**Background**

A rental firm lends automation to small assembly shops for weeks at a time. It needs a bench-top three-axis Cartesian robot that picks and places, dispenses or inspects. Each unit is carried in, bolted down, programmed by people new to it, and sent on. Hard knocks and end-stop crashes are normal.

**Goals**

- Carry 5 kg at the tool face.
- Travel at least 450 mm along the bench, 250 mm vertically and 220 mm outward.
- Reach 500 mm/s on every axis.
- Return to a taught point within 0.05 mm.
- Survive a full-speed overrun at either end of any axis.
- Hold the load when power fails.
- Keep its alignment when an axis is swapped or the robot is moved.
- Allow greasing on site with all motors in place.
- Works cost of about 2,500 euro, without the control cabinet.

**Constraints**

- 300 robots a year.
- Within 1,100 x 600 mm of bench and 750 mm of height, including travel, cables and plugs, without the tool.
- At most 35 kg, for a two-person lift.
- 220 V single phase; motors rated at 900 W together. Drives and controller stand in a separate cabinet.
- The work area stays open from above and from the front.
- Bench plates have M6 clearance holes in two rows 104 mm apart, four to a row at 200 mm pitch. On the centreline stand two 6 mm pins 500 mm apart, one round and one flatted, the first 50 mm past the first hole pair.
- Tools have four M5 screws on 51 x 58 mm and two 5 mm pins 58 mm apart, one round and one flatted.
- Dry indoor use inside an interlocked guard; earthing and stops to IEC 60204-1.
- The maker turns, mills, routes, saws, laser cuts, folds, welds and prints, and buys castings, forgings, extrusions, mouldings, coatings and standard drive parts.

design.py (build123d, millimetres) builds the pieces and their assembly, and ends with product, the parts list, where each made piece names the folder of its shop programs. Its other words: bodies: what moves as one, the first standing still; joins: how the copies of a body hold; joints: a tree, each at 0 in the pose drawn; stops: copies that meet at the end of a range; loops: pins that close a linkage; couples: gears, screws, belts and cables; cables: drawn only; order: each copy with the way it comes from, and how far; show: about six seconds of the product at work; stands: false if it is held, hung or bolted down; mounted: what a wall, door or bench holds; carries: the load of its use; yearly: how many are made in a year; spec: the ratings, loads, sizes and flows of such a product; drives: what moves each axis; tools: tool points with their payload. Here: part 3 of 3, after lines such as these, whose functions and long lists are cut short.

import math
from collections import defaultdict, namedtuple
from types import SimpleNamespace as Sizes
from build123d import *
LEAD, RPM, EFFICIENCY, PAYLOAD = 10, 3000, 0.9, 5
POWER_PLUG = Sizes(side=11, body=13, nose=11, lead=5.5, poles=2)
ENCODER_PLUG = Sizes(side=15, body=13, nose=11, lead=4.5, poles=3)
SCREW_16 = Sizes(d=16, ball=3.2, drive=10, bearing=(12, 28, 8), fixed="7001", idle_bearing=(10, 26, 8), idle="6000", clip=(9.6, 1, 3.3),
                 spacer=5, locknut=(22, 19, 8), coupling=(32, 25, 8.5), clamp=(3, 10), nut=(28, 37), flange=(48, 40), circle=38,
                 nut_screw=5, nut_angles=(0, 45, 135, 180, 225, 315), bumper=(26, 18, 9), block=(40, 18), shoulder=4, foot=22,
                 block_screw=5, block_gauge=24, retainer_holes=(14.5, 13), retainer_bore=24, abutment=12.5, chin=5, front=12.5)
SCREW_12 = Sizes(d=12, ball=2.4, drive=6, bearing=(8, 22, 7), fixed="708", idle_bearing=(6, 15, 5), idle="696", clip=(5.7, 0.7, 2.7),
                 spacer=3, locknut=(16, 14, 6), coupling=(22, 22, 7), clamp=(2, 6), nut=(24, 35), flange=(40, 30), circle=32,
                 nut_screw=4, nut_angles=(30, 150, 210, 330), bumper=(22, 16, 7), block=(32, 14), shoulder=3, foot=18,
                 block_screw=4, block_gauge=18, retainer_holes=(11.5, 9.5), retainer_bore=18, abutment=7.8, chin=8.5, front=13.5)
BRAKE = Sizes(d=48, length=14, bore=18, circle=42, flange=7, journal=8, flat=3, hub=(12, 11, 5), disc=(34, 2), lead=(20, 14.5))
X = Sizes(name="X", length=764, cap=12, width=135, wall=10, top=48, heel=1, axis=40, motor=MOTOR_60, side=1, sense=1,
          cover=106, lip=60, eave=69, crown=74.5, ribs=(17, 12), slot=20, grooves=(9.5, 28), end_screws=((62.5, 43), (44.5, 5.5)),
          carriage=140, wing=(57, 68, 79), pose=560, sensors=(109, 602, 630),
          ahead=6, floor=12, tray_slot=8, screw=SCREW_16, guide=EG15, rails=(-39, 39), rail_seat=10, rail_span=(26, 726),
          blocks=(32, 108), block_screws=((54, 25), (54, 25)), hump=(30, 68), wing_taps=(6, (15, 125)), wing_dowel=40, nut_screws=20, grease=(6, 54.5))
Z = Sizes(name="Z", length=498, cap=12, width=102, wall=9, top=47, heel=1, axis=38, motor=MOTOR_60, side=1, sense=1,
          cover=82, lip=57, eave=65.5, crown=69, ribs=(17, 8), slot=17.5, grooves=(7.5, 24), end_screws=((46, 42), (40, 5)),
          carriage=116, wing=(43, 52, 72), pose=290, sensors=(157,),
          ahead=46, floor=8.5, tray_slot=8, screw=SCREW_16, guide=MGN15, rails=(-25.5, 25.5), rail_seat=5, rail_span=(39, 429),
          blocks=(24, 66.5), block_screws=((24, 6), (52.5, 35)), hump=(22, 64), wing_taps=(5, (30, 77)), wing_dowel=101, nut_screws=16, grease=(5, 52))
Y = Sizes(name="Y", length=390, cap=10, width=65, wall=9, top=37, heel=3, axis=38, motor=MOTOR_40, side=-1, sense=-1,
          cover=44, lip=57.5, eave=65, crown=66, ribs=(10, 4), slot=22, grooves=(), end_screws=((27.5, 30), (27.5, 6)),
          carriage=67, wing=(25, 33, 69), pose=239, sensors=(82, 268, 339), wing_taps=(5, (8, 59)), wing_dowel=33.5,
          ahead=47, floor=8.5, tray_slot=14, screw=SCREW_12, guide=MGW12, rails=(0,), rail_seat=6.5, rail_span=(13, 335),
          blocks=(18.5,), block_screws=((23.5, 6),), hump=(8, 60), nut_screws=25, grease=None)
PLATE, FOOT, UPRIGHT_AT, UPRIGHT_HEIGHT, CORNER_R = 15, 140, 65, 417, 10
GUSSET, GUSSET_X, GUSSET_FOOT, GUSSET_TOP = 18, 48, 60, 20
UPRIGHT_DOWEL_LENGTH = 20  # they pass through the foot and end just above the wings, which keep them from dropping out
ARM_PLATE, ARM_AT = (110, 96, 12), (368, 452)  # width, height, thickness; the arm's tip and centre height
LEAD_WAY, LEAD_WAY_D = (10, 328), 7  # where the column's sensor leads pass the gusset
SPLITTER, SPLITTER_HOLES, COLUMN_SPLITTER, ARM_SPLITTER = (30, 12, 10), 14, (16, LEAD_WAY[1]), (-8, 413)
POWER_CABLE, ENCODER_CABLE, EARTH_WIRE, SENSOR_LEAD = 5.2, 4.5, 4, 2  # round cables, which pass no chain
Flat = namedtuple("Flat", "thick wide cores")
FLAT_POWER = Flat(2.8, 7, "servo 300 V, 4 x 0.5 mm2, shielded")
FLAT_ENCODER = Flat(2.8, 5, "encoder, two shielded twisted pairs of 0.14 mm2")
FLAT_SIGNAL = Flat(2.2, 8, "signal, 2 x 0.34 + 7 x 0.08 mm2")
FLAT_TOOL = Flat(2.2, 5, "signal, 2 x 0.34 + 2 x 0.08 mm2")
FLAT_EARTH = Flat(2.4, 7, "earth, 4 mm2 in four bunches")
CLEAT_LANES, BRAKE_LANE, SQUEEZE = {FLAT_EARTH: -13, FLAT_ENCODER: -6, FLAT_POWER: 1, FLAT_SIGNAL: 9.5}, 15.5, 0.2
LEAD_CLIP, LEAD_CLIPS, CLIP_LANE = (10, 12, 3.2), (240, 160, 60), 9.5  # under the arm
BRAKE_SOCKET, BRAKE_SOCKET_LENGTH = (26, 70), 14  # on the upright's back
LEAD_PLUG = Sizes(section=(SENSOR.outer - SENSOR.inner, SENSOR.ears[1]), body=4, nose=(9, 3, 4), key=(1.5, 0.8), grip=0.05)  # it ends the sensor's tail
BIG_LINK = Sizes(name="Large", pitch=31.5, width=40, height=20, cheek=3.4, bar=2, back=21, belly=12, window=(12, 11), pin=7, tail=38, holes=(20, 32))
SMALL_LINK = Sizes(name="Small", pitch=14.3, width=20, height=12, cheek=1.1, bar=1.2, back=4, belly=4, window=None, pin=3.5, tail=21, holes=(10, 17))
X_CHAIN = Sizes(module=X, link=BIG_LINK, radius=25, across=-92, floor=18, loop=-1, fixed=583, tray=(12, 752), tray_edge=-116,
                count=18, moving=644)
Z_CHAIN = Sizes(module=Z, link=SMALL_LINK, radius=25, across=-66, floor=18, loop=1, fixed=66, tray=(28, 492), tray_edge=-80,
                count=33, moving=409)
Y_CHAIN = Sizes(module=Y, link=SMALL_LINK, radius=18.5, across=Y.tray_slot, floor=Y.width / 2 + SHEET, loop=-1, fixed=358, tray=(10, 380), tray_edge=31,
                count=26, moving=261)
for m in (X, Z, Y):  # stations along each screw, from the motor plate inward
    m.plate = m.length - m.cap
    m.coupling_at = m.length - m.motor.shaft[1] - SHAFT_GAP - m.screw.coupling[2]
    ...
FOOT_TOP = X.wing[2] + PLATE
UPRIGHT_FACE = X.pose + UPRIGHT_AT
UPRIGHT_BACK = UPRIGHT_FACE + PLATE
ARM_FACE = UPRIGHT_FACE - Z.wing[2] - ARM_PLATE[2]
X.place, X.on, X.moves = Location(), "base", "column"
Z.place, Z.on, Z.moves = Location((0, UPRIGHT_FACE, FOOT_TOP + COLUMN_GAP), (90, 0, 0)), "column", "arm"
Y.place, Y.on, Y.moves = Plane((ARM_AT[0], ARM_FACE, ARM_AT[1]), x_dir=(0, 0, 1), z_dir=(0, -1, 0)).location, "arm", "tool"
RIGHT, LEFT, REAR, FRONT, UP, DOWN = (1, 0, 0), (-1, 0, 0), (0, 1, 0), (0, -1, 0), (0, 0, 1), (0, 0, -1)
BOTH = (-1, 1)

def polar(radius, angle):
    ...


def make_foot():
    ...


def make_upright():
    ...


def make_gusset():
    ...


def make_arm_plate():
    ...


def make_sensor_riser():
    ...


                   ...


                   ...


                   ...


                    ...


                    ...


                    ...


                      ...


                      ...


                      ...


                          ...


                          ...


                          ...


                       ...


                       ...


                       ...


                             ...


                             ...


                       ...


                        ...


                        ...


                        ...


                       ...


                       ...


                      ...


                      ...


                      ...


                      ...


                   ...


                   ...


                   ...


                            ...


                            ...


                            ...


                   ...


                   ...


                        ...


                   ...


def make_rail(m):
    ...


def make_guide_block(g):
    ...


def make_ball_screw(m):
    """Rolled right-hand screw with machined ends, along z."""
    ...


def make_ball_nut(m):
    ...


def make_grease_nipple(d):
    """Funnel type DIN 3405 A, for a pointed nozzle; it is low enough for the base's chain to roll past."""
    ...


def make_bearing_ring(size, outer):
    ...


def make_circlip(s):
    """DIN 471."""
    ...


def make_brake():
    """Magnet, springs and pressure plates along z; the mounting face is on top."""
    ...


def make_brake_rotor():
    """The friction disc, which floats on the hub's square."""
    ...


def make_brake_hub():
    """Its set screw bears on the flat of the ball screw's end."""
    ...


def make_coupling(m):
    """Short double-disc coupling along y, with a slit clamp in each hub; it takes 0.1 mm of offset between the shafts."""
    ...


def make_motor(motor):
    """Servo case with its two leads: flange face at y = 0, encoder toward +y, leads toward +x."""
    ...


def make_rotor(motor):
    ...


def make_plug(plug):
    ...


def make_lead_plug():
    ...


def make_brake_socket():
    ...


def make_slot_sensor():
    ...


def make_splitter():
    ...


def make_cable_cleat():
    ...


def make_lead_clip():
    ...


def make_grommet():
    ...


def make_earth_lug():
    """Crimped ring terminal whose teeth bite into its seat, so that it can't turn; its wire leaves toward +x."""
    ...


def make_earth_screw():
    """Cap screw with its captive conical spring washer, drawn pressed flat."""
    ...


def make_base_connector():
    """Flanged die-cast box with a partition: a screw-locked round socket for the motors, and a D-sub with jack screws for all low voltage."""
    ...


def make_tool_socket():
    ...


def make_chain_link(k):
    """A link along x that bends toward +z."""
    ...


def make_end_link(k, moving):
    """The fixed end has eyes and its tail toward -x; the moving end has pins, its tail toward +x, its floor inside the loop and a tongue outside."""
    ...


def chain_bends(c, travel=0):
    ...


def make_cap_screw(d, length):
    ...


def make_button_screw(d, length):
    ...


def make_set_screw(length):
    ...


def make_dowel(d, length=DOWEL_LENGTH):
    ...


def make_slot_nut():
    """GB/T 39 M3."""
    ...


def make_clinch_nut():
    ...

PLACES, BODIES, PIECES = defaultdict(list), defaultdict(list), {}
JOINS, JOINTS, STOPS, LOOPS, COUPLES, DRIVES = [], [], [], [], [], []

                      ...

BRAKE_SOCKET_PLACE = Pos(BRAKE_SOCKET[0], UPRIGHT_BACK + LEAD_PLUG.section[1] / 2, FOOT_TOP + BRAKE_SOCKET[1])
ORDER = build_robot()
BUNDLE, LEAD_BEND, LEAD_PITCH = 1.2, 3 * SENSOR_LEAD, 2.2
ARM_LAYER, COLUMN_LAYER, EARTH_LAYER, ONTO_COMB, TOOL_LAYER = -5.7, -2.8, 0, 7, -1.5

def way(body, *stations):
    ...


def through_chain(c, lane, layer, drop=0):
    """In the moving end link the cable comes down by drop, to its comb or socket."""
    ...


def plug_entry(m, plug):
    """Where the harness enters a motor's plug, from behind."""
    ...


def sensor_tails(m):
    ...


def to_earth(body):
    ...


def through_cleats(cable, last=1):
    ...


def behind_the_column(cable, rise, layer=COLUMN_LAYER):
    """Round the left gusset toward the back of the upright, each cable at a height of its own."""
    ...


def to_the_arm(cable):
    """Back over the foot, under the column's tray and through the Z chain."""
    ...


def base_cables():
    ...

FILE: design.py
def column_cables():
    (box_x, box_z), box_y = (COLUMN_SPLITTER[0], FOOT_TOP + COLUMN_SPLITTER[1]), UPRIGHT_BACK + SPLITTER[2] / 2
    cables, under = [(FLAT_EARTH, behind_the_column(FLAT_EARTH, 14, EARTH_LAYER) + through_cleats(FLAT_EARTH, 0) + to_earth("column"))], box_z - SPLITTER[0] / 2
    for rise, cable, plug in ((26, FLAT_POWER, POWER_PLUG), (38, FLAT_ENCODER, ENCODER_PLUG)):
        (x, y, z), cleat = plug_entry(Z, plug), CLEAT_LANES[cable]
        cables.append((cable, behind_the_column(cable, rise) + through_cleats(cable)
                       + way("column", ((cleat, UPRIGHT_BACK + cable.thick / 2, FOOT_TOP + UPRIGHT_HEIGHT), UP), ((cleat, y + 46, z - 40), UP), ((24, y + 46, z - 14), RIGHT),
                             ((x - 50, y + 46, z - 14), RIGHT), ((x - 12, y + 24, z - 8), (0.6, -0.8, 0.2)), ((x, y, z), FRONT))))
    cables.append((FLAT_SIGNAL, behind_the_column(FLAT_SIGNAL, 14) + through_cleats(FLAT_SIGNAL) + way("column", ((box_x - 1.5, box_y, under), UP))))
    x, y, z = point(Z.place, (*BRAKE.lead, Z.axis - math.sqrt(BRAKE.d ** 2 / 4 - BRAKE.lead[0] ** 2)))
    cables.append((SENSOR_LEAD, way("column", ((x, y, z), REAR), ((x, UPRIGHT_BACK + 2, z), REAR), ((x, UPRIGHT_BACK + 10, z + 8), UP),
                                    (point(BRAKE_SOCKET_PLACE, (0, 0, -LEAD_PLUG.body)), UP))))
    cables.append((SENSOR_LEAD, way("column", (point(BRAKE_SOCKET_PLACE, (0, 0, BRAKE_SOCKET_LENGTH)), UP))
                   + through_cleats(SENSOR_LEAD) + way("column", ((box_x + 4, box_y, under), UP))))
    slot, edge = (Z.width / 2 - 3, UPRIGHT_FACE - Z.slot), FOOT / 2 + 1.8
    for (x, y, z), k in zip(sensor_tails(Z), (-1, 0, 1)):
        out, level = (a + b for a, b in zip((UPRIGHT_BACK + LEAD_WAY[0], box_z), polar(BUNDLE, 120 * k)))
        climb = [((x - 1, y + 7, z + 7), UP), ((x - 5, slot[1], z + 36), (-0.3, 0, 1)), ((*slot, z + 54), UP), ((*slot, box_z - 52), UP),
                 ((x - 5, slot[1], box_z - 32), (0.7, 0, 0.7))] if k < 0 else []  # the lowest lead rises inside the T-slot
        cables.append((SENSOR_LEAD, way("column", ((x, y, z), REAR), *climb, ((edge, UPRIGHT_FACE, box_z - 22 if climb else z), REAR), ((edge, UPRIGHT_BACK, level + 9 * k), (0, 1, -0.9 * k)),
                                        *[((GUSSET_X - side * (GUSSET / 2 + 2), out, level), LEFT) for side in BOTH],
                                        ((box_x + SPLITTER[1] / 2, box_y + 1, box_z + 3 * k), LEFT))))
    return cables


def arm_cables():
    (box_x, box_z), box_y = ARM_SPLITTER, ARM_FACE - SPLITTER[2] / 2
    cables, (left, right) = [], (box_x + side * SPLITTER[0] / 2 for side in BOTH)
    for cable, plug, bow in ((FLAT_POWER, POWER_PLUG, 30), (FLAT_ENCODER, ENCODER_PLUG, 24)):
        (x, y, z), run = plug_entry(Y, plug), to_the_arm(cable)
        drop = ARM_AT[1] + (-10 if plug is POWER_PLUG else 8)  # the power cable stays behind the signal cable until that has turned off
        cables.append((cable, run + way("arm", ((*run[-1][1][:2], drop), DOWN), ((x - bow, y + bow + 2, z + 42), DOWN), ((x - 14, y + 23, z + 12), (0.6, -0.4, -0.7)), ((x, y, z), FRONT))))
    run = to_the_arm(FLAT_SIGNAL)
    cables.append((FLAT_SIGNAL, run + way("arm", ((*run[-1][1][:2], ARM_AT[1] + 20), DOWN), ((run[-1][1][0], box_y, box_z + 28), DOWN),
                                           ((left - 14, box_y, box_z - 2.5), RIGHT), ((left, box_y, box_z - 2.5), RIGHT))))
    cables.append((FLAT_TOOL, way("arm", ((left, box_y - 1, box_z + 2.5), LEFT), ((left - 16, box_y - 5, box_z + 19), UP), ((left - 10, box_y - 6, ARM_AT[1] + 20), UP))
                   + through_chain(Y_CHAIN, 0, TOOL_LAYER, -TOOL_LAYER)))
    for (x, y, z), k in zip(sensor_tails(Y), (1, 0, -1)):
        lane, level = ARM_FACE - CLIP_LANE + 2.2 * k, ARM_AT[1] - Y.width / 2 - SENSOR_LEAD / 2
        clipped = [((at, lane, level), LEFT) for at in (x - 32, LEAD_CLIPS[-1] - 30)] if k >= 0 else []
        cables.append((SENSOR_LEAD, way("arm", ((x, y, z), REAR), ((x - 8, y + 7, z), LEFT), *clipped, ((right, box_y + 2.2 * k, box_z + 2.5 * k), LEFT))))
    return cables


def cable_entry(cable, run):
    """A round cable goes by its diameter, a flat one by its thickness."""
    entry = {"d": cable, "finish": "black rubber", "through": run}
    if isinstance(cable, Flat):
        entry.update(d=cable.thick, name=f"flat PUR chain cable {cable.wide} x {cable.thick}, {cable.cores}, rated for bends of 7.5 x its thickness")
    return entry


def pick_and_place():
    stations = [((0, 0, 0), 0), ((-440, -60, 170), 1.5), ((-440, -230, 170), 0.8), ((-440, -100, 170), 0.7),
                ((-120, -100, 60), 1.2), ((-120, -210, 60), 0.7), ((-10, 0, 0), 1.1)]
    chains, show = (X_CHAIN, Z_CHAIN, Y_CHAIN), []
    rest = [chain_bends(c) for c in chains]
    for (start, _), (end, seconds) in zip(stations, stations[1:]):
        count = round(30 * seconds)
        for i in range(1, count + 1):
            move, share = {}, (1 - math.cos(math.pi * i / count)) / 2
            for c, drawn, a, b in zip(chains, rest, start, end):
                travel = move[c.module.name] = round(a + share * (b - a), 2)
                move.update({f"{c.module.name} chain {j}": round(now - was, 3) for j, (now, was) in enumerate(zip(chain_bends(c, travel), drawn), 1)})
            show.append({"move": move, "seconds": round(seconds / count, 4), "steady": True})
    return show


def placed(name, shape):
    return [at * shape for at in PLACES[name]]


if __name__ == "__main__":
    assembly = Compound(children=[
        *placed("X body", make_x_body()),  # X body
        *placed("Bearing block 16", make_bearing_block_16()),  # Bearing block 16
        *placed("Retainer 16", make_retainer_16()),  # Retainer 16
        *placed("Bumper 16", make_bumper_16()),  # Bumper 16
        *placed("X carriage", make_x_carriage()),  # X carriage
        *placed("Spacer 16", make_spacer_16()),  # Spacer 16
        *placed("Locknut 16", make_locknut_16()),  # Locknut 16
        *placed("Idle block", make_idle_block()),  # Idle block
        *placed("X motor plate", make_x_motor_plate()),  # X motor plate
        *placed("X flag", make_x_flag()),  # X flag
        *placed("X tray", make_x_tray()),  # X tray
        *placed("X chain bracket", make_x_chain_bracket()),  # X chain bracket
        *placed("X cover", make_x_cover()),  # X cover
        *placed("X end cap", make_x_end_cap()),  # X end cap
        *placed("Foot", make_foot()),  # Foot
        *placed("Upright", make_upright()),  # Upright
        *placed("Gusset", make_gusset()),  # Gusset
        *placed("Z body", make_z_body()),  # Z body
        *placed("Z carriage", make_z_carriage()),  # Z carriage
        *placed("Brake block", make_brake_block()),  # Brake block
        *placed("Z motor plate", make_z_motor_plate()),  # Z motor plate
        *placed("Sensor riser", make_sensor_riser()),  # Sensor riser
        *placed("Z flag", make_z_flag()),  # Z flag
        *placed("Z home flag", make_z_home_flag()),  # Z home flag
        *placed("Z tray", make_z_tray()),  # Z tray
        *placed("Z chain bracket", make_z_chain_bracket()),  # Z chain bracket
        *placed("Z cover", make_z_cover()),  # Z cover
        *placed("Z end cap", make_z_end_cap()),  # Z end cap
        *placed("Arm plate", make_arm_plate()),  # Arm plate
        *placed("Y body", make_y_body()),  # Y body
        *placed("Bearing block 12", make_bearing_block_12()),  # Bearing block 12
        *placed("Retainer 12", make_retainer_12()),  # Retainer 12
        *placed("Bumper 12", make_bumper_12()),  # Bumper 12
        *placed("Y carriage", make_y_carriage()),  # Y carriage
        *placed("Spacer 12", make_spacer_12()),  # Spacer 12
        *placed("Locknut 12", make_locknut_12()),  # Locknut 12
        *placed("Y motor plate", make_y_motor_plate()),  # Y motor plate
        *placed("Y flag", make_y_flag()),  # Y flag
        *placed("Y tray", make_y_tray()),  # Y tray
        *placed("Y chain bracket", make_y_chain_bracket()),  # Y chain bracket
        *placed("Y cover", make_y_cover()),  # Y cover
        *placed("Y end cap", make_y_end_cap()),  # Y end cap
        *placed("X rail", make_rail(X)),  # X rail
        *placed("X guide block", make_guide_block(X.guide)),  # X guide block
        *placed("Bearing 7001 inner ring", make_bearing_ring(SCREW_16.bearing, outer=False)),  # Bearing 7001 inner ring
        *placed("Bearing 7001 outer ring", make_bearing_ring(SCREW_16.bearing, outer=True)),  # Bearing 7001 outer ring
        *placed("X ball screw", make_ball_screw(X)),  # X ball screw
        *placed("X ball nut", make_ball_nut(X)),  # X ball nut
        *placed("Grease nipple", make_grease_nipple(X.grease[0])),  # Grease nipple
        *placed("Small grease nipple", make_grease_nipple(Z.grease[0])),  # Small grease nipple
        *placed("Bearing 6000 inner ring", make_bearing_ring(SCREW_16.idle_bearing, outer=False)),  # Bearing 6000 inner ring
        *placed("Bearing 6000 outer ring", make_bearing_ring(SCREW_16.idle_bearing, outer=True)),  # Bearing 6000 outer ring
        *placed("Circlip 10", make_circlip(SCREW_16)),  # Circlip 10
        *placed("Coupling 16", make_coupling(X)),  # Coupling 16
        *placed("X motor", make_motor(X.motor)),  # X motor
        *placed("X motor rotor", make_rotor(X.motor)),  # X motor rotor
        *placed("Power plug", make_plug(POWER_PLUG)),  # Power plug
        *placed("Encoder plug", make_plug(ENCODER_PLUG)),  # Encoder plug
        *placed("Slot sensor", make_slot_sensor()),  # Slot sensor
        *placed("Lead plug", make_lead_plug()),  # Lead plug
        *placed("Z rail", make_rail(Z)),  # Z rail
        *placed("Z guide block", make_guide_block(Z.guide)),  # Z guide block
        *placed("Z ball screw", make_ball_screw(Z)),  # Z ball screw
        *placed("Z ball nut", make_ball_nut(Z)),  # Z ball nut
        *placed("Brake", make_brake()),  # Brake
        *placed("Brake rotor", make_brake_rotor()),  # Brake rotor
        *placed("Brake hub", make_brake_hub()),  # Brake hub
        *placed("Brake socket", make_brake_socket()),  # Brake socket
        *placed("Z motor", make_motor(Z.motor)),  # Z motor
        *placed("Z motor rotor", make_rotor(Z.motor)),  # Z motor rotor
        *placed("Splitter", make_splitter()),  # Splitter
        *placed("Y rail", make_rail(Y)),  # Y rail
        *placed("Y guide block", make_guide_block(Y.guide)),  # Y guide block
        *placed("Bearing 708 inner ring", make_bearing_ring(SCREW_12.bearing, outer=False)),  # Bearing 708 inner ring
        *placed("Bearing 708 outer ring", make_bearing_ring(SCREW_12.bearing, outer=True)),  # Bearing 708 outer ring
        *placed("Y ball screw", make_ball_screw(Y)),  # Y ball screw
        *placed("Y ball nut", make_ball_nut(Y)),  # Y ball nut
        *placed("Bearing 696 inner ring", make_bearing_ring(SCREW_12.idle_bearing, outer=False)),  # Bearing 696 inner ring
        *placed("Bearing 696 outer ring", make_bearing_ring(SCREW_12.idle_bearing, outer=True)),  # Bearing 696 outer ring
        *placed("Circlip 6", make_circlip(SCREW_12)),  # Circlip 6
        *placed("Coupling 12", make_coupling(Y)),  # Coupling 12
        *placed("Y motor", make_motor(Y.motor)),  # Y motor
        *placed("Y motor rotor", make_rotor(Y.motor)),  # Y motor rotor
        *placed("Cable cleat", make_cable_cleat()),  # Cable cleat
        *placed("Base connector", make_base_connector()),  # Base connector
        *placed("Earth lug", make_earth_lug()),  # Earth lug
        *placed("Earth screw", make_earth_screw()),  # Earth screw
        *placed("Grommet", make_grommet()),  # Grommet
        *placed("Lead clip", make_lead_clip()),  # Lead clip
        *placed("Large fixed end link", make_end_link(BIG_LINK, moving=False)),  # Large fixed end link
        *placed("Large moving end link", make_end_link(BIG_LINK, moving=True)),  # Large moving end link
        *placed("Large chain link", make_chain_link(BIG_LINK)),  # Large chain link
        *placed("Small fixed end link", make_end_link(SMALL_LINK, moving=False)),  # Small fixed end link
        *placed("Small moving end link", make_end_link(SMALL_LINK, moving=True)),  # Small moving end link
        *placed("Small chain link", make_chain_link(SMALL_LINK)),  # Small chain link
        *placed("Tool socket", make_tool_socket()),  # Tool socket
        *placed("Button screw M3x6", make_button_screw(3, 6)),  # Button screw M3x6
        *placed("Button screw M3x8", make_button_screw(3, 8)),  # Button screw M3x8
        *placed("Button screw M3x12", make_button_screw(3, 12)),  # Button screw M3x12
        *placed("Button screw M3x20", make_button_screw(3, 20)),  # Button screw M3x20
        *placed("Button screw M4x25", make_button_screw(4, 25)),  # Button screw M4x25
        *placed("Button screw M5x16", make_button_screw(5, 16)),  # Button screw M5x16
        *placed("Button screw M5x20", make_button_screw(5, 20)),  # Button screw M5x20
        *placed("Cap screw M2x6", make_cap_screw(2, 6)),  # Cap screw M2x6
        *placed("Cap screw M3x6", make_cap_screw(3, 6)),  # Cap screw M3x6
        *placed("Cap screw M3x8", make_cap_screw(3, 8)),  # Cap screw M3x8
        *placed("Cap screw M3x10", make_cap_screw(3, 10)),  # Cap screw M3x10
        *placed("Cap screw M3x12", make_cap_screw(3, 12)),  # Cap screw M3x12
        *placed("Cap screw M3x16", make_cap_screw(3, 16)),  # Cap screw M3x16
        *placed("Cap screw M3x35", make_cap_screw(3, 35)),  # Cap screw M3x35
        *placed("Cap screw M4x10", make_cap_screw(4, 10)),  # Cap screw M4x10
        *placed("Cap screw M4x12", make_cap_screw(4, 12)),  # Cap screw M4x12
        *placed("Cap screw M4x16", make_cap_screw(4, 16)),  # Cap screw M4x16
        *placed("Cap screw M4x25", make_cap_screw(4, 25)),  # Cap screw M4x25
        *placed("Cap screw M5x12", make_cap_screw(5, 12)),  # Cap screw M5x12
        *placed("Cap screw M5x16", make_cap_screw(5, 16)),  # Cap screw M5x16
        *placed("Cap screw M6x16", make_cap_screw(6, 16)),  # Cap screw M6x16
        *placed("Cap screw M8x20", make_cap_screw(8, 20)),  # Cap screw M8x20
        *placed("Clinch nut", make_clinch_nut()),  # Clinch nut
        *placed("Dowel 3x10", make_dowel(3)),  # Dowel 3x10
        *placed("Dowel 4x10", make_dowel(4)),  # Dowel 4x10
        *placed("Dowel 5x10", make_dowel(5)),  # Dowel 5x10
        *placed("Dowel 5x20", make_dowel(5, UPRIGHT_DOWEL_LENGTH)),  # Dowel 5x20
        *placed("Set screw M3x3", make_set_screw(3)),  # Set screw M3x3
        *placed("Set screw M3x4", make_set_screw(4)),  # Set screw M3x4
        *placed("Set screw M3x5", make_set_screw(5)),  # Set screw M3x5
        *placed("Slot nut", make_slot_nut()),  # Slot nut
    ])

product = {
    "name": "Three-axis ball screw Cartesian robot",
    "yearly": 300,
    "pieces": PIECES,
    "bodies": BODIES,
    "joins": JOINS,
    "joints": JOINTS,
    "stops": STOPS,
    "loops": LOOPS,
    "couples": COUPLES,
    "drives": DRIVES,
    "tools": [{"on": "Y carriage-1", "at": point(Y.place, (0, Y.pose + Y.carriage / 2, Y.wing[2])), "payload_kg": PAYLOAD}],
    # The cabinet (three servo drives, controller, safety relay, 24 V supply) is left out; all lines end at the base connector:
    # the nine motor phases and earth on its round socket, and behind the partition 29 low-voltage poles on its D-sub.
    # The mains has a 10 A breaker and a residual current device; each drive trips on overload.
    # 220 V from the X drive, 2.6 A, 7.8 A peak: power cable 4 x 0.5 mm2 with earth, behind the base to the X motor's power plug.
    # 220 V from the Z drive, 2.6 A, 7.8 A peak: power cable 4 x 0.5 mm2 with earth, through the X chain to the Z motor's power plug.
    # 220 V from the Y drive, 1 A, 3 A peak: power cable 4 x 0.5 mm2 with earth, through the X and Z chains to the Y motor's power plug.
    #   The arm is earthed by the earth core of the Y motor's cable, through the motor's flange and the arm's masked joint faces.
    # 5 V 0.2 A from each drive's encoder port: a shielded encoder cable to each motor's encoder plug.
    # 24 V from the 5 A control supply, in three branches that each have their own electronic breaker and their own cores:
    #   0.5 A for nine slot sensors (35 mA each) on the limit and home inputs, on 0.08 mm2. A cut beam or a broken lead stops the axis.
    #   0.5 A for the brake (0.3 A), through the Z drive's brake output and the safety relay, on 0.34 mm2.
    #   2 A for the tool socket, on 0.34 mm2, which lose 0.5 V on the way.
    # Both signal cables are 2 x 0.34 + 7 x 0.08 mm2. The column's runs through the X chain to its splitter, for Z sensors and brake.
    #   The arm's runs through the X and Z chains to its splitter, for Y sensors and tool; the tool cable goes on through the Y chain.
    #   The X sensors' leads lie in the base's duct. Each sensor and the brake has its own plug.
    # Every cable that passes a chain is flat from end to end, and of the ordinary chain grade; the chains bend it over its thin side.
    # The slots beside the covers are open, so the robot works inside a guard. A limit, the door switch or the stop button makes the drives
    # brake at peak torque (3 mm from full speed); 0.1 s after door or button, the safety relay takes their torque off and drops the brake.
    # Without mains, the drives short their motors' windings.
    "cables": [cable_entry(cable, run) for cable, run in base_cables() + column_cables() + arm_cables()],
    "order": ORDER,
    "show": pick_and_place(),
    "carries": [{"on": ["Y carriage-1"], "newtons": 10 * PAYLOAD}],
    "stands": False,
    "mounted": ["X body-1"],
    "spec": {"grams": 30000,
             "volts": 220, "watts": 900, "loads": [{"joint": drive["joint"], "newtons": drive["peak"]} for drive in DRIVES]},
}
